**Kick-off: compact pneumatic cylinder with adjustable stroke**

Builders of pick-and-place heads, clamps and indexers want a small double-acting air cylinder whose stroke they can shorten on the machine. They order by bore and stroke from our dealers. Expect 4,000 a year of this version. It is a middle-priced product: cost matters, but a leaking cylinder costs us a dealer.

**Performance**
- 12 mm bore and 10 mm stroke, tolerance +1/0.
- The extended end adjusts over the full 10 mm with hand tools, without opening the cylinder. The retracted position must not move, and a setting must survive long running.
- Thrust before friction: 51 N each way at 6 bar, 85 N at 10 bar.
- Payload up to 3 kg, pushed or lifted along the axis on the machine's own guide. Speed up to 500 mm/s.
- Allowable kinetic energy at the end of a stroke: 0.04 J. The machine's throttles keep mass and speed within it.
- Air at 1.5 to 10 bar, filtered to 40 µm; proof pressure 15 bar; -20 to 70 °C.

**Room and mass**
- Fixed block, with any fixed part that stands out of its ends: 28 x 28 x 45 mm.
- Overall, as shipped with any protection: 105 mm long.
- At most 100 g, since it may ride on another axis.

**Interfaces**
- Mounting: two screws 23 mm apart on the diagonal of the end face, either M3 cap screws right through or M5 screws from either end.
- Air: two M5 ports to ISO 16030, on one side face.
- Load: M3 female thread, 6 mm deep, held with a 5 mm spanner.
- Position sensing: the dealers' clip-on reed switches must detect both ends of the stroke. They hook into a groove with a 7.2 mm mouth, 3 mm deep, undercut 1.9 mm on one side below a lip 1.8 mm thick.

The designer's answer:

**What the air and the load ask for**

51 N at 0.6 MPa needs 85 mm² of piston. A 12 mm bore has 113 mm²; a 6 mm rod takes away 28 and leaves 84.8 mm². Equal thrust both ways therefore means a 6 mm rod on both sides. With a rod at the front only, the push would be 68 N and the pull 51 N.

Lifting 3 kg takes 29 N. If the seals eat about 8 N, an estimate, 43 N remain at 6 bar, so the load still accelerates.

The end of the stroke is harder. 0.04 J allows 3 kg at 160 mm/s. At 500 mm/s it allows 0.32 kg, of which about 35 g is my own moving mass. A springy stop that gives x under this energy, with 85 N of air behind it, peaks at 2(0.04 J/x + 85 N). For 0.35 mm that is 400 N, for 0.27 mm about 470 N. I design every stop and its load path for 500 N.

**Where to put the adjustable stop**

A screw through the rear cover would be simple, but the piston lands on it when it retracts, so it moves the one position that must stay. A collar on the working rod also limits retraction only. An outside stop for extension has to pull against the rear of the body, and the second rod is already there to carry it.

So the rear rod ends in an M5 thread with a sleeve on it. As the rod extends, the sleeve comes forward until its pad lands on the rear cover. One turn is 0.8 mm. A lock nut jams against the sleeve with about 2.5 N·m. The price is a gap outside the cylinder that closes with up to 85 N. The machine has to guard it where fingers can reach.

**One block for barrel, mounts and switches**

A tube between end blocks would need separate rails for the switches. Milling the block from bar means undercut cutter passes along three faces. A solid extrusion in 6063-T6 brings the grooves with it, and 4,000 pieces use about 160 m, enough for a small run. A steel block of this volume (13.8 cm³) would weigh 108 g and break the mass limit alone; aluminium weighs 37 g.

The section is 25 mm square. Three faces carry switch grooves and the fourth stays plain for the ports. Each groove is undercut only on the side away from a mounting hole. The holes are 4.2 mm right through, tapped M5 from both ends, with 6.5 mm counterbores. An M3 screw has 1.2 mm of play there, so the screws clamp the body but don't locate it. Its head needs a small washer over the 5 mm thread.

The length adds up from the rear: cover 7, bumper 1.5, piston and magnet 9.6, travel 10.4, bumper 1.5, cover 7. That makes 37 mm.

**Closing the ends**

Screwed-in covers need a fine thread and something to lock it. I use a plain 13 mm seat, a shoulder and a bought retaining ring. A 500 N blow outward bears on about 11 mm² of groove wall, 45 MPa. The pad's blow goes inward, through the rear cover to the body's shoulder: 13.6 mm² beside the port, 37 MPa.

Both covers are the same turned brass piece. The rod runs directly in the reamed brass, 6.03 mm over a 5.98 mm rod. Each guide is only 4.3 mm long, but they stand 35 mm apart. That suits a load on its own guide, not a side load. A bought lip seal and the bumper's foot share one half-open gland, so both go in with a straight push.

The bumpers are moulded polyurethane. Air cushions would need spigots and needle screws, which 0.04 J doesn't justify. Each bumper's rim is narrower than the bore, so the port opens into a ring of air, and four vents let pressure in behind a piston that rests on it.

**A rod in two pieces**

A single 6 mm rod has no shoulder to clamp a piston against. I split it. The working rod has a 3.98 mm spigot that carries the magnet holder and piston, then an M4 stud that screws into the rear rod. The last 3.5 mm of the spigot centre the joint.

Tightened to 3 N·m with thread locker, the stud pulls about 3.5 kN, seven times the blow. The 3.05 mm neck sees 3,500/7.3 = 480 MPa, or about 670 MPa with twist. Quenched and tempered 42CrMo4 yields near 900. Both rods are turned, ground and hard chromed.

The clamped brass is closer to its limit: 3,500 N on 13.2 mm² under the rod shoulders is 265 MPa, against about 310 for drawn bar. That keeps the stack short, but 17% more preload, which friction scatter can bring, makes it yield. This stays open: the tightening torque must be controlled, and before release the preload has to be measured, or piston and holder need a stronger non-magnetic metal.

The magnet is brittle, so it stays out of the clamping path. It sits on the holder's hub, and a die-cut rubber washer takes up its play. From magnet to groove floor is 4 mm.

**Getting the seals past the ports**

A piston seal dragged over a drilled port gets cut. The piston goes in from the front, where a 12.5 mm relief reaches past the port; the seal is 12.4 mm free and passes it loose. A 2 mm taper then closes it to the bore. At the rear its crest stops 1 mm short of the port, of which a hard blow on the bumper takes about 0.35, so the rear shoulder can keep its full width.

**Assembly and service**

Holder, washer, magnet, O-ring and the piston with its seal go onto the spigot. The rear rod is tightened by a 2.5 mm hexagon socket in its tip, with the working rod held by its flats. This group enters from the front. The covers, each with its seals and bumper, slide over the rods, and the rings snap in. The pad snaps into the sleeve, then sleeve, lock nut and a soft thread cap follow.

For service the rings come out and everything leaves the same way. The piston seal stretches over the rear edge of the piston, so the locked joint stays closed. Hoses go to the plain face; switch leads lie in the grooves.

**Check against the brief**

- Bore and stroke: bore met, 12 mm. The stroke is 10.4 mm as drawn and 10.6 mm with both covers out on their rings, against 10 to 11 mm; part tolerances and the bumpers' squeeze must be added up before release.
- Adjustment: met. The sleeve runs from no stroke to 10.4 mm, with the nut still fully on the thread, and the retracted stop is untouched.
- Setting holds in long running: to be tested.
- Thrust: met, 51 N and 85 N before friction.
- 3 kg payload: met at 6 bar, 29 N against about 43 N. Below about 4.5 bar the cylinder can't lift it, yet the brief allows 1.5 bar; it has still to be agreed with those who set the brief whether 3 kg may be rated from 4.5 bar up.
- 500 mm/s: to be tested. 3 kg at that speed is 0.375 J and needs a shock absorber in the machine.
- 0.04 J: to be tested, since the squeeze of the stops is an estimate.
- 1.5 bar: to be tested. Thrust is 12.7 N, so friction leaves only about 5 N.
- 15 bar proof: to be tested. The body's thinnest wall under pressure is 1.75 mm, between a cover's O-ring and a counterbore, about 5.6 MPa.
- Leakage: to be tested at rods, piston and covers, both new and worn.
- Filtered air and -20 to 70 °C: to be tested, above all the polyurethane when hot.
- Block: met, 25 x 25 x 40 mm over the bosses, against 28 x 28 x 45 mm.
- Overall length: met, 94 mm with the cap, against 105 mm.
- Mass: met by estimate, 85 g against 100 g.
- Mounting, ports and load thread: met. Two M5 holes 23 mm apart let M3 through, both M5 ports have 4.5 mm of full thread, and the M3 load thread is 6 mm deep, with flats for a 5 mm spanner.
- Switches: the groove fits; sensing at both ends is to be tested.
- Cost: not costed.

Without air, only seal friction holds the rod. A lifted load needs a safeguard in the machine.

design.py (build123d, millimetres) builds the pieces and their assembly, and ends with product, the parts list, where each made piece names the folder of its shop programs. Its other words: bodies: what moves as one, the first standing still; joins: how the copies of a body hold; joints: a tree, each at 0 in the pose drawn; after: joints that move first; holds_by: the pair that keeps a setting, or hand, or load; loose: taken away before the rest moves; flexible: thin and springy; stops: copies that meet at the end of a range; order: each copy with the way it comes from, and how far; show: about six seconds of the product at work; stands: false if it is held, hung or bolted down; mounted: what a wall, door or bench holds; comes_out: pulls right out; yearly: how many are made in a year; spec: the ratings, loads, sizes and flows of such a product; turn: leaves its place by turning; drives: what moves each axis; tools: tool points with their payload.

FILE: design.py
"""Compact double-acting air cylinder with adjustable stroke: bore 12, stroke 10, adjustment 10, magnetic piston."""

from math import radians, sqrt, tan

from build123d import *


# Ratings
BORE = 12
STROKE = 10
TRAVEL = STROKE + 0.4  # between the bumpers: the stroke's tolerance is +1 / 0
SET_STROKE = 5  # the gap under the stop pad, as the cylinder stands
ROD_NOMINAL = 6
# The machine's exhaust throttles keep to it: 160 mm/s with the full 3 kg, the full 500 mm/s with 0.28 kg.
END_ENERGY = 0.04
STOP_BLOW = 500  # N on a bumper or the pad, from that energy and 10 bar together

# Threads (ISO 261 coarse): diameter, pitch, tap drill
M3, M3_PITCH, M3_DRILL = 3, 0.5, 2.5
M4, M4_PITCH, M4_DRILL = 4, 0.7, 3.3
M5, M5_PITCH, M5_DRILL = 5, 0.8, 4.2
THREAD_FIT = 0.04  # male threads are cut so much under size: class 6g, with room for the plating
TAP_LEAD = 1.5  # pitches that a tap goes past the full thread

# Chamfers
LEAD_IN = 0.3
EDGE = 0.15

# Body: the extruded section
BODY_W = 25
BODY_L = 37
CORNER = 2.2
CORNER_R = 1
RAIL_W = 7.2  # mouth of the switch grooves
RAIL_DEPTH = 3
RAIL_UNDERCUT = 1.9  # alike in all three grooves
RAIL_LIP_T = 1.8
RAIL_R = 0.25

# Body: mounting holes
MOUNT_PCD = 23
MOUNT_ANGLE = 45
MOUNTS = [Vector(way * MOUNT_PCD / 2, 0).rotate(Axis.Z, MOUNT_ANGLE) for way in (1, -1)]
MOUNT_CBORE_D = 6.5
MOUNT_CBORE_L = 4.5
MOUNT_THREAD_L = 12 + TAP_LEAD * M5_PITCH  # from each end face

# Body: cover seats, with grooves to DIN 472 for a 13 bore
SEAT_D = 13
SEAT_L = 7
SEAT_LEAD_D = 13.5  # 20 degree lead-in for the O-ring, at the mouth and again behind the ring's groove
SEAT_LEAD_L = (SEAT_LEAD_D - SEAT_D) / 2 / tan(radians(20))
RING_GROOVE_D = 13.6
RING_GROOVE_W = 1.1
RING_GROOVE_AT = 1.2
RING_GROOVE_END = RING_GROOVE_AT + RING_GROOVE_W

# Body: M5 air ports to ISO 16030 on the plain face, drilled right through the wall
PORT_AT = 7.5
PORT_THREAD_L = 4.5 + TAP_LEAD * M5_PITCH  # 4.5 of full thread, for studs up to 4 long

# Body: the piston goes in from the front, where a relief takes its seal past the port.
# The rear shoulder, which bears the stop's blows, keeps its whole width
RELIEF_D = 12.5
RELIEF_END = PORT_AT + M5 / 2  # from the front face
BORE_LEAD_L = 2

# Retaining ring: for a DIN 472 groove, but with lower lugs than that standard's ring
RING_T = 1
RING_BACK_W = 1.7
RING_OFFSET = 0.3  # the band tapers toward the lugs
RING_LUG_W = 2.2
RING_EYE_D = 1
RING_EYE_R = 5.8
RING_EYE_ANGLE = 28
RING_CLOCK = 17

# Cover: z runs inward from the tip of its boss
GUIDE_D = ROD_NOMINAL + 0.03  # reamed
BOSS_D = 8.4
BOSS_PROUD = 1.5
BOSS_CHAMFER = 0.3
COVER_PLAY = 0.1  # between shoulder and ring; the air keeps the cover on the ring
COVER_FIT = 0.07  # in its seat, before anodising
COVER_D = SEAT_D - COVER_FIT
BOSS_L = BOSS_PROUD + RING_GROOVE_AT + RING_T + COVER_PLAY
COVER_L = BOSS_PROUD + SEAT_L
CORD = 1  # of all O-rings (ISO 3601)
CORD_GROOVE_W = 1.3
COVER_O_RING_BORE = 11
COVER_GROOVE_D = 11.4
COVER_GROOVE_AT = 5  # between the lead-in and the port
GLAND_D = 9  # half-open groove for the rod seal and the bumper's bead
GLAND_W = 3.15
GLAND_AT = 4.6
GLAND_MOUTH_D = 8.2  # both snap in through it with a straight push
GLAND_LEAD = 0.4
GLAND_LIP_T = COVER_L - GLAND_AT - GLAND_W

# Rod seal
ROD_SEAL_W = 2
ROD_SEAL_LIP = 0.15  # how far each lip stands past its nominal diameter
ROD_SEAL_HEEL = 0.1
ROD_SEAL_VEE_W = 0.7
ROD_SEAL_VEE_L = 1

# Bumper
BUMPER_D = 10.6
BUMPER_T = 1.5
BUMPER_FACE_D = 10  # its tapered rim leaves a ring of air under the port
BUMPER_FACE_BORE = 7.4
BUMPER_BORE = 6.6
BUMPER_NECK_D = 8.1
BUMPER_BEAD_D = 8.9
BUMPER_FOOT_L = 1.6
BUMPER_VENTS = 4
BUMPER_VENT_W = 1
BUMPER_VENT_DEPTH = 0.3

# Piston, magnet and holder
END_STOP = SEAT_L + BUMPER_T  # from the body's end face to the bumper's face
STACK_L = BODY_L - 2 * END_STOP - TRAVEL
PISTON_D = 11.8
PISTON_L = 4.5
PISTON_BORE = 4
PISTON_GROOVE_D = 8
PISTON_GROOVE_W = 1.6
PISTON_GROOVE_AT = 1.8  # keeps the seal clear of the rear port
PISTON_RECESS_D = 5.6
PISTON_SEAL_D = 12.4
PISTON_SEAL_BORE = 7.9
PISTON_SEAL_W = 1.4
PISTON_SEAL_CREST = 1
PISTON_O_RING_BORE = 4
MAGNET_D = 11
MAGNET_BORE = 8
MAGNET_L = 3
WASHER_D = 10.6
WASHER_T = 1
WASHER_SQUEEZE = 0.2
HOLDER_L = STACK_L - PISTON_L
HUB_D = 7.9
HUB_L = MAGNET_L + WASHER_T - WASHER_SQUEEZE

# Rods: drawn as ground; 6 f7 once they are chromed
CHROME = 0.02
ROD_D = ROD_NOMINAL - 0.02 - 2 * CHROME
ROD_OUT = 5  # the working end beyond the body when retracted
WORK_ROD_L = BODY_L + ROD_OUT - END_STOP - STACK_L
TIP_LEAD_D = 5.2
TIP_LEAD_L = 1
TIP_FLATS = 4.85  # for a 5 spanner
TIP_FLATS_L = 3
TIP_RUNOUT_R = 4  # the flats end in a ramp, which the rod seal rides up
TIP_THREAD_L = 6 + TAP_LEAD * M3_PITCH  # M3 for the load
TIP_DRILL_L = 8
SPIGOT_D = 3.98  # carries the piston and centres the rear rod
SPIGOT_L = STACK_L + 3.5  # its last 3.5 stand in the rear rod's pilot bore
NECK_D = 3.05  # relief between spigot and stud
NECK_L = 2
NECK_RAMP_L = (SPIGOT_D - NECK_D) / 2 / tan(radians(30))
STUD_L = 5.5  # M4
PILOT_L = 4
SOCKET_THREAD_L = 11.5 + TAP_LEAD * M4_PITCH
SOCKET_DRILL_L = 14
REAR_ROD_L = 51  # ends inside the cap
REAR_SMOOTH_L = END_STOP + BOSS_PROUD + TRAVEL
REAR_LEAD_L = 2  # lead-in for the rod seal
REAR_THREAD_L = 27.5  # M5
THREAD_CHAMFER = 0.5
KEY_FLATS = 2.5  # hexagon socket in the rear tip, as in an ISO 4026 M5 screw
KEY_L = 3
KEY_DRILL = 2.55
KEY_DRILL_L = 4
KEY_MOUTH_D = 3.1

# Stop sleeve and pad
SLEEVE_D = 11.8
SLEEVE_L = 22.5
SLEEVE_FLATS = 10.8  # for an 11 spanner
SLEEVE_FLATS_L = 7.5
SLEEVE_CHAMFER = 0.6
SLEEVE_BORE = 6.4  # passes over the smooth length of the rod
SLEEVE_BORE_L = 10.5
SLEEVE_RECESS_D = 9.2
SLEEVE_RECESS_L = 3  # the pad stands on its floor, right behind the face that lands on the boss
SLEEVE_GROOVE_D = 10.1  # takes the pad's bead
SLEEVE_GROOVE_W = 1.6
SLEEVE_GROOVE_AT = 1.3
SLEEVE_CLOCK = 2
PAD_D = 11.6
PAD_T = 3.5
PAD_R = 0.4
PAD_BORE = 6.2
PAD_SPIGOT_L = SLEEVE_RECESS_L
PAD_SPIGOT_D = 9.1
PAD_BEAD_D = 9.9
PAD_BEAD_W = 0.3
DRAFT = 0.6

# Lock nut (DIN 934 M5)
NUT_FLATS = 8
NUT_T = 4
NUT_CLOCK = 8

CAP_D = 6.6
CAP_L = 15
CAP_BORE = 4.6  # grips the M5 thread
CAP_GAP = 0.5

# Places along the axis, from the body's rear face, with the rod retracted
AXIS_Z = BODY_W / 2
PISTON_AT = END_STOP
HOLDER_AT = PISTON_AT + PISTON_L
WORK_ROD_AT = PISTON_AT + STACK_L
SLEEVE_AT = -(BOSS_PROUD + SET_STROKE + PAD_T)
NUT_AT = SLEEVE_AT - SLEEVE_L
CAP_AT = NUT_AT - NUT_T - CAP_GAP
REAR_TIP_AT = PISTON_AT - REAR_ROD_L


def point_length(d):
    """Length of the 118 degree point of a drill."""
    return d / 2 / tan(radians(59))


def turned(points):
    """The half section through points (radius, z)."""
    with BuildSketch(Plane.XZ) as section:
        with BuildLine():
            Polyline(*points, close=True)
        make_face()
    return section.sketch


def ring_section(inner_d, outer_d, start, width):
    """The half section of a plain ring or groove."""
    with BuildSketch(Plane.XZ) as section:
        with Locations((inner_d / 2, start)):
            Rectangle((outer_d - inner_d) / 2, width, align=Align.MIN)
    return section.sketch


def rims(part, *places):
    """The circular edges of a part at places (diameter, z)."""
    circles = part.edges().filter_by(GeomType.CIRCLE)
    return [edge for edge in circles for d, z in places if abs(2 * edge.radius - d) + abs(edge.arc_center.Z - z) < 0.001]


def body_outline():
    """Corners (x, y, radius) of the extrusion. Each switch groove is undercut on the side away from a mounting hole."""
    h = BODY_W / 2
    floor, lip, wall, hook = h - RAIL_DEPTH, h - RAIL_LIP_T, RAIL_W / 2, RAIL_W / 2 + RAIL_UNDERCUT
    rail = [(wall, h), (wall, floor), (-hook, floor), (-hook, lip), (-wall, lip), (-wall, h)]
    top = [(h - CORNER, h, CORNER_R), *[(x, y, RAIL_R) for x, y in rail], (CORNER - h, h, CORNER_R)]
    side = [(-y, -x, r) for x, y, r in reversed(top)]
    bottom = [(-x, -y, r) for x, y, r in top]
    port_face = [(h, CORNER - h, CORNER_R), (h, h - CORNER, CORNER_R)]
    return top + side + bottom + port_face


def body_section():
    with BuildSketch() as section:
        Polygon(*[(x, y) for x, y, _ in body_outline()], align=None)
        for x, y, r in body_outline():
            fillet(section.vertices().sort_by_distance((x, y, 0))[0], r)
    return section.sketch


def make_body():
    """Barrel, mounting block and switch rail in one extrusion; the ports face +x."""
    ends = [Plane.XY.rotated((180, 0, 0)), Plane.XY.offset(BODY_L)]
    seat = [
        (0, 0), (SEAT_LEAD_D / 2, 0), (SEAT_D / 2, SEAT_LEAD_L),
        (SEAT_D / 2, RING_GROOVE_AT), (RING_GROOVE_D / 2, RING_GROOVE_AT), (RING_GROOVE_D / 2, RING_GROOVE_END),
        (SEAT_LEAD_D / 2, RING_GROOVE_END), (SEAT_D / 2, RING_GROOVE_END + SEAT_LEAD_L), (SEAT_D / 2, SEAT_L),
    ]
    rear = [*seat, (BORE / 2, SEAT_L)]
    front = [*seat, (RELIEF_D / 2, SEAT_L), (RELIEF_D / 2, RELIEF_END), (BORE / 2, RELIEF_END + BORE_LEAD_L)]
    bore = turned([*rear, *[(r, BODY_L - z) for r, z in reversed(front)]])
    section = body_section()
    with BuildPart() as body:
        extrude(section, BODY_L)
        revolve(bore, Axis.Z, mode=Mode.SUBTRACT)
        # mounting holes: for M3 cap screws with small washers right through, or for M5 screws from either end
        with Locations(*MOUNTS):
            Hole(M5_DRILL / 2)
        for end in ends:
            with Locations(*[Plane(at + end.origin, z_dir=end.z_dir) for at in MOUNTS]):
                CounterBoreHole(M5 / 2, MOUNT_CBORE_D / 2, MOUNT_CBORE_L, MOUNT_THREAD_L)
                CounterSinkHole(M5 / 2, MOUNT_CBORE_D / 2 + EDGE, MOUNT_CBORE_L, 90)
        # air ports
        with Locations(*[Plane((BODY_W / 2, 0, z), z_dir=(1, 0, 0)) for z in (PORT_AT, BODY_L - PORT_AT)]):
            CounterSinkHole(M5 / 2, M5 / 2 + EDGE, PORT_THREAD_L, 90)
            Hole(M5_DRILL / 2, BODY_W / 2)
    return body.part


def make_cover():
    """Rod guide and end wall, the same at both ends. The stop pad lands on its boss."""
    blank = turned([(0, 0), (BOSS_D / 2, 0), (BOSS_D / 2, BOSS_L), (COVER_D / 2, BOSS_L), (COVER_D / 2, COVER_L), (0, COVER_L)])
    o_ring_groove = ring_section(COVER_GROOVE_D, SEAT_D, COVER_GROOVE_AT, CORD_GROOVE_W)
    gland = ring_section(ROD_D, GLAND_D, GLAND_AT, GLAND_W)
    with BuildPart() as cover:
        revolve(blank, Axis.Z)
        with Locations((0, 0, COVER_L)):
            CounterBoreHole(GUIDE_D / 2, GLAND_MOUTH_D / 2, COVER_L - GLAND_AT)
        revolve(o_ring_groove, Axis.Z, mode=Mode.SUBTRACT)
        revolve(gland, Axis.Z, mode=Mode.SUBTRACT)
        chamfer(rims(cover, (BOSS_D, 0)), BOSS_CHAMFER)
        chamfer(rims(cover, (GLAND_MOUTH_D, COVER_L)), GLAND_LEAD)
        chamfer(rims(cover, (GUIDE_D, 0), (GUIDE_D, GLAND_AT), (COVER_D, BOSS_L)), EDGE)
        chamfer(rims(cover, (COVER_D, COVER_L)), EDGE / 2)
    return cover.part


def make_retaining_ring():
    """Internal ring as it sits in its groove; its round lugs are low enough to pass the cover's boss."""
    outer = RING_GROOVE_D / 2
    gap = outer * tan(radians(RING_EYE_ANGLE))
    with BuildPart() as ring:
        with BuildSketch():
            Circle(outer)
            with Locations((RING_OFFSET, 0)):
                Circle(outer - RING_BACK_W + RING_OFFSET, mode=Mode.SUBTRACT)
            Polygon((0, 0), (outer, -gap), (outer, gap), align=None, mode=Mode.SUBTRACT)
            with PolarLocations(RING_EYE_R, 2, -RING_EYE_ANGLE, 2 * RING_EYE_ANGLE, endpoint=True):
                SlotCenterPoint((RING_LUG_W, 0), (0, 0), RING_LUG_W)
                Circle(RING_EYE_D / 2, mode=Mode.SUBTRACT)
            Circle(outer, mode=Mode.INTERSECT)
        extrude(amount=RING_T)
    return ring.part


def o_ring(bore):
    """An O-ring at its catalogue size."""
    with BuildPart() as ring:
        Torus((bore + CORD) / 2, CORD / 2)
    return ring.part


def make_cover_o_ring():
    return o_ring(COVER_O_RING_BORE)


def make_piston_o_ring():
    return o_ring(PISTON_O_RING_BORE)


def make_rod_seal():
    """U-cup with its lips at +z, toward the pressure"""
    inner, outer = ROD_NOMINAL / 2, GLAND_D / 2
    middle, crest = (inner + outer) / 2, ROD_SEAL_W - LEAD_IN
    section = turned([
        (inner + ROD_SEAL_HEEL, 0), (outer - ROD_SEAL_HEEL, 0), (outer + ROD_SEAL_LIP, crest), (outer - ROD_SEAL_HEEL, ROD_SEAL_W),
        (middle + ROD_SEAL_VEE_W / 2, ROD_SEAL_W), (middle, ROD_SEAL_W - ROD_SEAL_VEE_L), (middle - ROD_SEAL_VEE_W / 2, ROD_SEAL_W),
        (inner + ROD_SEAL_HEEL, ROD_SEAL_W), (inner - ROD_SEAL_LIP, crest),
    ])
    with BuildPart() as seal:
        revolve(section, Axis.Z)
    return seal.part


def make_bumper():
    """Polyurethane, 95 Shore A. It covers the cover's inner face at z = 0, so the piston meets no metal, and its foot snaps into the gland.
    Its vents let the air behind a piston that rests on it"""
    bore, neck, bead = BUMPER_BORE / 2, BUMPER_NECK_D / 2, BUMPER_BEAD_D / 2
    section = turned([
        (bore, -BUMPER_FOOT_L), (neck - EDGE, -BUMPER_FOOT_L), (bead, -GLAND_LIP_T - LEAD_IN), (neck, -GLAND_LIP_T),
        (neck, -GLAND_LEAD), (neck + GLAND_LEAD, 0), (BUMPER_D / 2, 0), (BUMPER_FACE_D / 2, BUMPER_T),
        (BUMPER_FACE_BORE / 2, BUMPER_T), (bore, BUMPER_T + bore - BUMPER_FACE_BORE / 2),
    ])
    with BuildPart() as bumper:
        revolve(section, Axis.Z)
        with BuildSketch(Plane.XY.offset(BUMPER_T)):
            with PolarLocations(BUMPER_D / 2, BUMPER_VENTS):
                Rectangle(BUMPER_D / 2, BUMPER_VENT_W)
        extrude(amount=-BUMPER_VENT_DEPTH, mode=Mode.SUBTRACT)
    return bumper.part


def make_piston():
    """With the seal's groove outside and the O-ring's recess at +z"""
    groove = ring_section(PISTON_GROOVE_D, BORE, PISTON_GROOVE_AT, PISTON_GROOVE_W)
    with BuildPart() as piston:
        with BuildSketch():
            Circle(PISTON_D / 2)
        extrude(amount=PISTON_L)
        with Locations((0, 0, PISTON_L)):
            CounterBoreHole(PISTON_BORE / 2, PISTON_RECESS_D / 2, CORD_GROOVE_W)
        revolve(groove, Axis.Z, mode=Mode.SUBTRACT)
        chamfer(rims(piston, (PISTON_D, 0), (PISTON_D, PISTON_L), (PISTON_RECESS_D, PISTON_L)), LEAD_IN)
        chamfer(rims(piston, (PISTON_BORE, 0), (PISTON_BORE, PISTON_L - CORD_GROOVE_W)), EDGE)
    return piston.part


def make_piston_seal():
    """Narrow two-way seal, drawn free: a round bead in the groove and a rounded crest on the bore"""
    with BuildPart() as seal:
        with BuildSketch(Plane.XZ):
            with Locations(((PISTON_SEAL_D + PISTON_SEAL_BORE) / 4, 0)):
                SlotOverall((PISTON_SEAL_D - PISTON_SEAL_BORE) / 2, PISTON_SEAL_CREST)
            with Locations(((PISTON_SEAL_BORE + PISTON_SEAL_W) / 2, 0)):
                Circle(PISTON_SEAL_W / 2)
        revolve(axis=Axis.Z)
    return seal.part


def make_magnet_holder():
    """Flanged bush; its hub bears on the piston, so the rods' clamping force passes the magnet by"""
    with BuildPart() as holder:
        with BuildSketch():
            Circle(HUB_D / 2)
        extrude(amount=HUB_L)
        with BuildSketch(Plane.XY.offset(HUB_L)):
            Circle(PISTON_D / 2)
        extrude(amount=HOLDER_L - HUB_L)
        Hole(PISTON_BORE / 2)
        chamfer(rims(holder, (PISTON_D, HOLDER_L)), LEAD_IN)
        chamfer(rims(holder, (PISTON_BORE, 0), (PISTON_BORE, HOLDER_L), (HUB_D, 0), (PISTON_D, HUB_L)), EDGE)
    return holder.part


def make_magnet():
    """Axially poled ring"""
    with BuildPart() as magnet:
        with BuildSketch():
            Circle(MAGNET_D / 2)
            Circle(MAGNET_BORE / 2, mode=Mode.SUBTRACT)
        extrude(amount=MAGNET_L)
        chamfer(magnet.edges().filter_by(GeomType.CIRCLE), EDGE)
    return magnet.part


def make_magnet_washer():
    """Takes up the play beside the magnet"""
    with BuildPart() as washer:
        with BuildSketch():
            Circle(WASHER_D / 2)
            Circle(MAGNET_BORE / 2, mode=Mode.SUBTRACT)
        extrude(amount=WASHER_T)
    return washer.part


def blind_hole(mouth, way, d, length, drill_d, drill_l):
    """Half section of a hole, d across for its length, that is drilled deeper; it starts at z = mouth and runs along way (1 or -1)."""
    steps = [(0, 0), (d / 2, 0), (d / 2, length), (drill_d / 2, length), (drill_d / 2, drill_l), (0, drill_l + point_length(drill_d))]
    return turned([(r, mouth + way * depth) for r, depth in steps])


def make_working_rod():
    """z = 0 is the shoulder. The spigot runs through the piston into the rear rod"""
    stud = -SPIGOT_L - NECK_L
    end = stud - STUD_L
    blank = turned([
        (0, end), (M4 / 2, end), (M4 / 2, stud), (NECK_D / 2, stud + (M4 - NECK_D) / 2), (NECK_D / 2, -SPIGOT_L - NECK_RAMP_L),
        (SPIGOT_D / 2, -SPIGOT_L), (SPIGOT_D / 2, 0),
        (ROD_D / 2, 0), (ROD_D / 2, WORK_ROD_L - TIP_LEAD_L), (TIP_LEAD_D / 2, WORK_ROD_L), (0, WORK_ROD_L),
    ])
    load_thread = blind_hole(WORK_ROD_L, -1, M3, TIP_THREAD_L, M3_DRILL, TIP_DRILL_L)
    with BuildPart() as rod:
        revolve(blank, Axis.Z)
        revolve(load_thread, Axis.Z, mode=Mode.SUBTRACT)
        chamfer(rims(rod, (M4, end)), THREAD_CHAMFER)
        chamfer(rims(rod, (M3, WORK_ROD_L)), EDGE)
        with BuildSketch(Plane.YZ):
            with Locations((0, WORK_ROD_L)), GridLocations(TIP_FLATS + 2 * TIP_RUNOUT_R, 0, 2, 1):
                SlotCenterToCenter(2 * TIP_FLATS_L, 2 * TIP_RUNOUT_R, rotation=90)
        extrude(amount=ROD_D, both=True, mode=Mode.SUBTRACT)
    return rod.part


def make_rear_rod():
    """z = 0 bears on the piston; a smooth length for the seal, then the adjuster's M5 thread. A key in its tip tightens or holds it."""
    blank = turned([(0, 0), (ROD_D / 2, 0), (ROD_D / 2, REAR_SMOOTH_L), (M5 / 2, REAR_SMOOTH_L + REAR_LEAD_L), (M5 / 2, REAR_ROD_L), (0, REAR_ROD_L)])
    socket = blind_hole(0, 1, M4, SOCKET_THREAD_L, M4_DRILL, SOCKET_DRILL_L)  # its mouth is bored plain, as the spigot's pilot
    key_point = turned([(0, REAR_ROD_L - KEY_DRILL_L), (KEY_DRILL / 2, REAR_ROD_L - KEY_DRILL_L), (0, REAR_ROD_L - KEY_DRILL_L - point_length(KEY_DRILL))])
    with BuildPart() as rod:
        revolve(blank, Axis.Z)
        revolve(socket, Axis.Z, mode=Mode.SUBTRACT)
        chamfer(rims(rod, (M5, REAR_ROD_L)), THREAD_CHAMFER)
        chamfer(rims(rod, (M4, 0)), EDGE)
        with Locations((0, 0, REAR_ROD_L)):
            CounterSinkHole(KEY_DRILL / 2, KEY_MOUTH_D / 2, KEY_DRILL_L, 60)
        revolve(key_point, Axis.Z, mode=Mode.SUBTRACT)
        with BuildSketch(Plane.XY.offset(REAR_ROD_L)):
            RegularPolygon(KEY_FLATS / 2, 6, major_radius=False)
        extrude(amount=-KEY_L, mode=Mode.SUBTRACT)
    return rod.part


def make_stop_sleeve():
    """z = 0 takes the pad; the hexagon and the M5 thread are at the far end."""
    clearance = turned([(0, 0), (SLEEVE_BORE / 2, 0), (SLEEVE_BORE / 2, SLEEVE_BORE_L), (0, SLEEVE_BORE_L + point_length(SLEEVE_BORE))])
    groove = ring_section(SLEEVE_BORE, SLEEVE_GROOVE_D, SLEEVE_GROOVE_AT, SLEEVE_GROOVE_W)
    with BuildPart() as sleeve:
        with BuildSketch():
            Circle(SLEEVE_D / 2)
        extrude(amount=SLEEVE_L)
        with Locations(Rot(180, 0, 0)):
            CounterBoreHole(M5 / 2, SLEEVE_RECESS_D / 2, SLEEVE_RECESS_L)
        revolve(clearance, Axis.Z, mode=Mode.SUBTRACT)
        revolve(groove, Axis.Z, mode=Mode.SUBTRACT)
        chamfer(rims(sleeve, (SLEEVE_D, SLEEVE_L)), SLEEVE_CHAMFER)
        chamfer(rims(sleeve, (SLEEVE_RECESS_D, 0)), LEAD_IN)
        chamfer(rims(sleeve, (SLEEVE_D, 0), (M5, SLEEVE_L)), EDGE)
        with BuildSketch(Plane.XY.offset(SLEEVE_L)):
            Circle(SLEEVE_D)
            RegularPolygon(SLEEVE_FLATS / 2, 6, major_radius=False, rotation=30, mode=Mode.SUBTRACT)
        extrude(amount=-SLEEVE_FLATS_L, mode=Mode.SUBTRACT)
    return sleeve.part


def make_stop_pad():
    """Hard polyurethane, 64 Shore D. z = 0 lies on the sleeve's end; the spigot stands on the recess's floor, and its bead snaps into the groove."""
    slope = tan(radians(DRAFT))
    rim, spigot, bead, bore = PAD_D / 2, PAD_SPIGOT_D / 2, PAD_BEAD_D / 2, PAD_BORE / 2
    crest = SLEEVE_GROOVE_AT + (bead - spigot) / 2
    section = turned([
        (bore + slope * (PAD_T + PAD_SPIGOT_L), -PAD_T), (rim - slope * PAD_T, -PAD_T), (rim, 0), (spigot, 0),
        (spigot, SLEEVE_GROOVE_AT), (bead, crest), (bead, crest + PAD_BEAD_W), (spigot - EDGE, PAD_SPIGOT_L), (bore, PAD_SPIGOT_L),
    ])
    with BuildPart() as pad:
        revolve(section, Axis.Z)
        fillet(pad.edges().group_by(Axis.Z)[0].sort_by(SortBy.RADIUS)[-1], PAD_R)
    return pad.part


def make_lock_nut():
    flat, corner = NUT_FLATS / 2, NUT_FLATS / sqrt(3)
    drop = (corner - flat) * tan(radians(30))
    blank = turned([
        (M5 / 2 + LEAD_IN, 0), (flat, 0), (2 * corner - flat, 2 * drop), (2 * corner - flat, NUT_T - 2 * drop), (flat, NUT_T),
        (M5 / 2 + LEAD_IN, NUT_T), (M5 / 2, NUT_T - LEAD_IN), (M5 / 2, LEAD_IN),
    ])
    with BuildPart() as nut:
        with BuildSketch():
            RegularPolygon(corner, 6)
        extrude(amount=NUT_T)
        revolve(blank, Axis.Z, mode=Mode.INTERSECT)
    return nut.part


def cap_section(mouth_d):
    """Half section of a drafted, round-ended plug that starts at z = 0: the cap's outside, or its hollow."""
    centre = CAP_L - CAP_D / 2
    tip_r = mouth_d / 2 - centre * tan(radians(DRAFT))
    with BuildSketch(Plane.XZ) as section:
        with BuildLine():
            Polyline((0, centre + tip_r), (0, 0), (mouth_d / 2, 0), (tip_r, centre))
            CenterArc((0, centre), tip_r, 0, 90)
        make_face()
    return section.sketch


def make_thread_cap():
    """Guards the thread in shipping, and is pulled off before the stroke is set."""
    outside, hollow = cap_section(CAP_D), cap_section(CAP_BORE)
    with BuildPart() as cap:
        revolve(outside, Axis.Z)
        revolve(hollow, Axis.Z, mode=Mode.SUBTRACT)
    return cap.part


def forward(x, clock=0):
    """A place on the cylinder's axis with the piece's z toward the working end."""
    return Plane((x, 0, AXIS_Z), x_dir=(0, 1, 0), z_dir=(1, 0, 0)).location * Rot(0, 0, clock)


def backward(x, clock=0):
    """The same with the piece's z toward the adjuster."""
    return forward(x, clock) * Rot(180, 0, 0)


def both_ends(depth, clock=0):
    """The places at a depth under the rear and the front face, with z pointing inward."""
    return [forward(depth, clock), backward(BODY_L - depth, clock)]


if __name__ == "__main__":
    cover, ring, rod_seal, bumper = make_cover(), make_retaining_ring(), make_rod_seal(), make_bumper()
    cover_o_ring = make_cover_o_ring()
    assembly = Compound(children=[
        forward(0) * make_body(),  # Body-1
        *[place * cover for place in both_ends(-BOSS_PROUD)],  # Cover
        *[place * ring for place in both_ends(RING_GROOVE_AT, RING_CLOCK)],  # Retaining ring
        *[place * cover_o_ring for place in both_ends(COVER_GROOVE_AT + CORD_GROOVE_W / 2 - BOSS_PROUD)],  # Cover O-ring
        *[place * rod_seal for place in both_ends(GLAND_AT - BOSS_PROUD)],  # Rod seal
        *[place * bumper for place in both_ends(SEAT_L)],  # Bumper
        forward(WORK_ROD_AT) * make_working_rod(),  # Working rod-1
        backward(PISTON_AT) * make_rear_rod(),  # Rear rod-1
        forward(PISTON_AT) * make_piston(),  # Piston-1
        forward(PISTON_AT + PISTON_GROOVE_AT + PISTON_GROOVE_W / 2) * make_piston_seal(),  # Piston seal-1
        forward(HOLDER_AT - CORD_GROOVE_W / 2) * make_piston_o_ring(),  # Piston O-ring-1
        forward(HOLDER_AT) * make_magnet_holder(),  # Magnet holder-1
        forward(HOLDER_AT) * make_magnet(),  # Magnet-1
        forward(HOLDER_AT + MAGNET_L - WASHER_SQUEEZE / 2) * make_magnet_washer(),  # Magnet washer-1
        backward(SLEEVE_AT, SLEEVE_CLOCK) * make_stop_sleeve(),  # Stop sleeve-1
        backward(SLEEVE_AT) * make_stop_pad(),  # Stop pad-1
        backward(NUT_AT, NUT_CLOCK) * make_lock_nut(),  # Lock nut-1
        backward(CAP_AT) * make_thread_cap(),  # Thread cap-1
    ])


def thread(male, d, pitch, start, end):
    return {"male": male, "d": d, "pitch": pitch, "from": [0, 0, start], "to": [0, 0, end]}


def on_axis(x):
    return [x, 0, AXIS_Z]


AHEAD, BEHIND = [1, 0, 0], [-1, 0, 0]
TURN_IN = SET_STROKE / M5_PITCH * 360  # the sleeve's way to no stroke at all
TURN_OUT = (SET_STROKE - TRAVEL) / M5_PITCH * 360  # and to the full stroke
TURN_OFF = (REAR_TIP_AT - NUT_AT) / M5_PITCH * 360  # the nut's way off the rod
CAP_OFF = 12
NITRILE = {"material": "rubber NBR", "finish": "black rubber"}

product = {
    "name": "Compact adjustable-stroke air cylinder SDAJ 12 x 10-10-S",
    "yearly": 4000,
    "pieces": {
        "Body": {"folder": "body", "material": "aluminium 6063-T6", "finish": "matt silver anodised aluminium"},
        "Cover": {"folder": "cover", "material": "brass C360", "finish": "nickel"},
        "Bumper": {"folder": "bumper", "material": "TPU", "finish": "#c9b98a plastic"},
        "Working rod": {"folder": "working_rod", "material": "alloy steel 42CrMo4", "finish": "chrome",
                        "threads": [thread(True, M4, M4_PITCH, -SPIGOT_L - NECK_L - STUD_L, -SPIGOT_L - NECK_L),
                                    thread(False, M3, M3_PITCH, WORK_ROD_L, WORK_ROD_L - TIP_THREAD_L)]},
        "Rear rod": {"folder": "rear_rod", "material": "alloy steel 42CrMo4", "finish": "chrome",
                     "threads": [thread(False, M4, M4_PITCH, PILOT_L, SOCKET_THREAD_L), thread(True, M5, M5_PITCH, REAR_ROD_L, REAR_ROD_L - REAR_THREAD_L)]},
        "Piston": {"folder": "piston", "material": "brass C360", "finish": "brass"},
        "Magnet holder": {"folder": "magnet_holder", "material": "brass C360", "finish": "brass"},
        "Magnet washer": {"folder": "magnet_washer", **NITRILE},
        "Stop sleeve": {"folder": "stop_sleeve", "material": "free-cutting steel 11SMnPb30", "finish": "nickel",
                        "threads": [thread(False, M5, M5_PITCH, SLEEVE_L, SLEEVE_BORE_L + point_length(SLEEVE_BORE - M5))]},
        "Stop pad": {"folder": "stop_pad", "material": "TPU", "finish": "#b4babc plastic"},
        "Thread cap": {"folder": "thread_cap", "material": "TPE", "finish": "#1f43b8 plastic"},
        "Retaining ring": {"bought": "internal retaining ring (circlip) 13 x 1, low lugs", "material": "spring steel", "finish": "nickel", "flexible": True},
        "Cover O-ring": {"bought": "ORING 11x1", **NITRILE},
        "Piston O-ring": {"bought": "ORING 4x1", **NITRILE},
        "Rod seal": {"bought": "pneumatic rod lip seal 6 x 9 x 2, NBR 80, 10 bar", **NITRILE},
        "Piston seal": {"bought": "pneumatic two-way piston seal 12 x 8 x 1.4, NBR 72, 10 bar", **NITRILE},
        "Magnet": {"bought": "ring magnet NdFeB N35, 11 x 8 x 3, axially poled", "material": "sintered NdFeB", "finish": "nickel", "grams": 1.0},
        "Lock nut": {"bought": "hexagon nut DIN 934 M5, nickel plated", "material": "steel", "finish": "nickel", "grams": 1.2,
                     "threads": [thread(False, M5, M5_PITCH, 0, NUT_T)]},
    },
    "bodies": {
        "barrel": ["Body-1"],
        "rod": ["Working rod-1", "Rear rod-1", "Piston-1", "Piston seal-1", "Piston O-ring-1", "Magnet holder-1", "Magnet-1", "Magnet washer-1"],
        "sleeve": ["Stop sleeve-1", "Stop pad-1"],
        "nut": ["Lock nut-1"],
        "cap": ["Thread cap-1"],
    },
    "joins": [
        ["Retaining ring-1", "Body-1", "snap"], ["Retaining ring-2", "Body-1", "snap"],
        ["Bumper-1", "Cover-1", "snap"], ["Bumper-2", "Cover-2", "snap"],
        ["Stop pad-1", "Stop sleeve-1", "snap"],
        # High-strength thread locker on the M4 stud, which is tightened to 3 N m: more than the lock nut takes, and 3.5 kN of preload.
        ["Rear rod-1", "Working rod-1", "glue"],
    ],
    "joints": [
        # The rod spins without end. Nothing latches its slide: it runs onto the pad wherever that is set,
        # and only the whole travel needs nut and sleeve run back first
        {"name": "stroke", "type": "turn-slide", "on": "barrel", "moves": "rod", "at": on_axis(PISTON_AT), "axis": AHEAD,
         "range": {"slide": [0, TRAVEL], "turn": [-180, 180]}, "after": {"lock": TURN_OUT, "setting": TURN_OUT}},
        # To set it, the nut is slackened by as much as the sleeve is to move; it is then jammed with 2.5 N m against the sleeve's hexagon.
        {"name": "setting", "type": "screw", "on": "rod", "moves": "sleeve", "at": on_axis(SLEEVE_AT), "axis": AHEAD, "pitch": M5_PITCH,
         "range": [TURN_OUT, TURN_IN], "after": {"lock": TURN_OUT}, "holds_by": ["Lock nut-1", "Stop sleeve-1"]},
        # The nut can be run back at any setting; only its way inward needs the sleeve to go first
        {"name": "lock", "type": "screw", "on": "rod", "moves": "nut", "at": on_axis(NUT_AT), "axis": AHEAD, "pitch": M5_PITCH,
         "range": [TURN_OFF, TURN_IN], "after": {"setting": TURN_IN}, "comes_out": True},
        {"name": "cap", "type": "slide", "on": "rod", "moves": "cap", "at": on_axis(CAP_AT), "axis": BEHIND, "range": [0, CAP_OFF], "loose": True},
    ],
    "stops": [
        {"joint": "stroke.slide", "at": 0, "between": ["Piston-1", "Bumper-1"]},
        {"joint": "stroke.slide", "at": TRAVEL, "between": ["Magnet holder-1", "Bumper-2"]},
        {"joint": "setting", "at": TURN_IN, "between": ["Stop pad-1", "Cover-1"]},
        {"joint": "lock", "at": TURN_IN, "between": ["Lock nut-1", "Stop sleeve-1"]},
    ],
    # Supply: air at 1.5 to 10 bar through the two M5 ports; the cylinder has no electrics.
    # It acts on the 84.8 mm2 between rod and bore: 51 N at 6 bar, 85 N at 10 bar, of which the seals take about 8 N.
    # The gap under the pad closes with this force, and takes a guard of the machine where a finger can reach it.
    "drives": [{"joint": "stroke.slide", "by": ["Body-1", "Piston-1"], "rated": 51, "peak": 85, "speed": 500, "brake": False}],
    # Payload and speed are each a limit of its own; together they keep to the allowable kinetic energy.
    # The payload is pushed or lifted along the axis, on a guide of its own; it doesn't hang across the rod
    "tools": [{"on": "Working rod-1", "at": on_axis(BODY_L + ROD_OUT), "payload_kg": 3}],
    # Bore, rods and seals are coated with pneumatic grease first.
    "order": [
        {"put": ["Body-1"]},
        {"group": "sealed piston", "steps": [
            {"put": ["Piston-1"]},
            {"put": ["Piston seal-1"], "from": BEHIND, "travel": 6},
        ]},
        {"group": "piston rod", "steps": [
            {"put": ["Working rod-1"]},
            {"put": ["Magnet holder-1"], "from": BEHIND, "travel": 22},
            {"put": ["Magnet washer-1"], "from": BEHIND, "travel": 22},
            {"put": ["Magnet-1"], "from": BEHIND, "travel": 20},
            {"put": ["Piston O-ring-1"], "from": BEHIND, "travel": 15},
            {"put": ["@sealed piston"], "from": BEHIND, "travel": 18},
            {"put": ["Rear rod-1"], "from": BEHIND, "travel": 13},
        ]},
        {"put": ["@piston rod"], "from": AHEAD, "travel": 82},
        *[step for n, name, out, into, travel in ((1, "rear cover", BEHIND, AHEAD, 55), (2, "front cover", AHEAD, BEHIND, 18)) for step in (
            {"group": name, "steps": [
                {"put": [f"Cover-{n}"]},
                {"put": [f"Rod seal-{n}"], "from": into, "travel": 6},
                {"put": [f"Cover O-ring-{n}"], "from": into, "travel": 6},
                {"put": [f"Bumper-{n}"], "from": into, "travel": 4},
            ]},
            {"put": [f"@{name}"], "from": out, "travel": travel},
            {"put": [f"Retaining ring-{n}"], "from": out, "travel": travel},
        )],
        {"group": "stop", "steps": [{"put": ["Stop sleeve-1"]}, {"put": ["Stop pad-1"], "from": AHEAD, "travel": 6}]},
        {"put": ["@stop"], "from": BEHIND, "travel": 40},
        {"put": ["Lock nut-1"], "from": BEHIND, "travel": 12},
        {"put": ["Thread cap-1"], "from": BEHIND, "travel": 8},
    ],
    "show": [
        {"move": {"cap": CAP_OFF}, "seconds": 0.7},
        {"move": {"stroke.slide": SET_STROKE}, "seconds": 0.5},
        {"move": {"stroke.slide": 0}, "seconds": 0.5},
        {"move": {"lock": TURN_OUT}, "seconds": 0.7},
        {"move": {"setting": TURN_OUT}, "seconds": 0.7},
        {"move": {"stroke.slide": TRAVEL}, "seconds": 0.5},
        {"move": {"stroke.slide": 0}, "seconds": 0.6},
        {"move": {"stroke.slide": TRAVEL}, "seconds": 0.6},
        {"move": {"stroke.turn": 90}, "seconds": 0.6},
        {"move": {"stroke.slide": 0}, "seconds": 0.6},
    ],
    "stands": False,
    "mounted": ["Body-1"],
    "spec": {
        "size": [BODY_L + ROD_OUT - CAP_AT + CAP_L, BODY_W, BODY_W],
        "grams": 85,
        "allowable_kinetic_energy_joules": END_ENERGY,
        "flows": [{"of": "air", "bar": 10, "in": [x, BODY_W / 2 - 1, AXIS_Z], "out": [x, -(BORE + BUMPER_FACE_D) / 4, AXIS_Z], "bore": 1.5}
                  for x in (PORT_AT, BODY_L - PORT_AT)],
        "mates": [["Body-1", "M5"], ["Body-1", "PCD 23"], ["Working rod-1", "M3"]],
        "loads": [{"in": "Body-1", "bar": 10},
                  *[{"on": "Working rod-1", "newtons": STOP_BLOW, "way": way, "at": on_axis(BODY_L + ROD_OUT)} for way in (BEHIND, AHEAD)],
                  *[{"on": "Cover-1", "newtons": STOP_BLOW, "way": way} for way in (BEHIND, AHEAD)],
                  {"on": "Cover-2", "newtons": STOP_BLOW, "way": AHEAD}],
    },
}
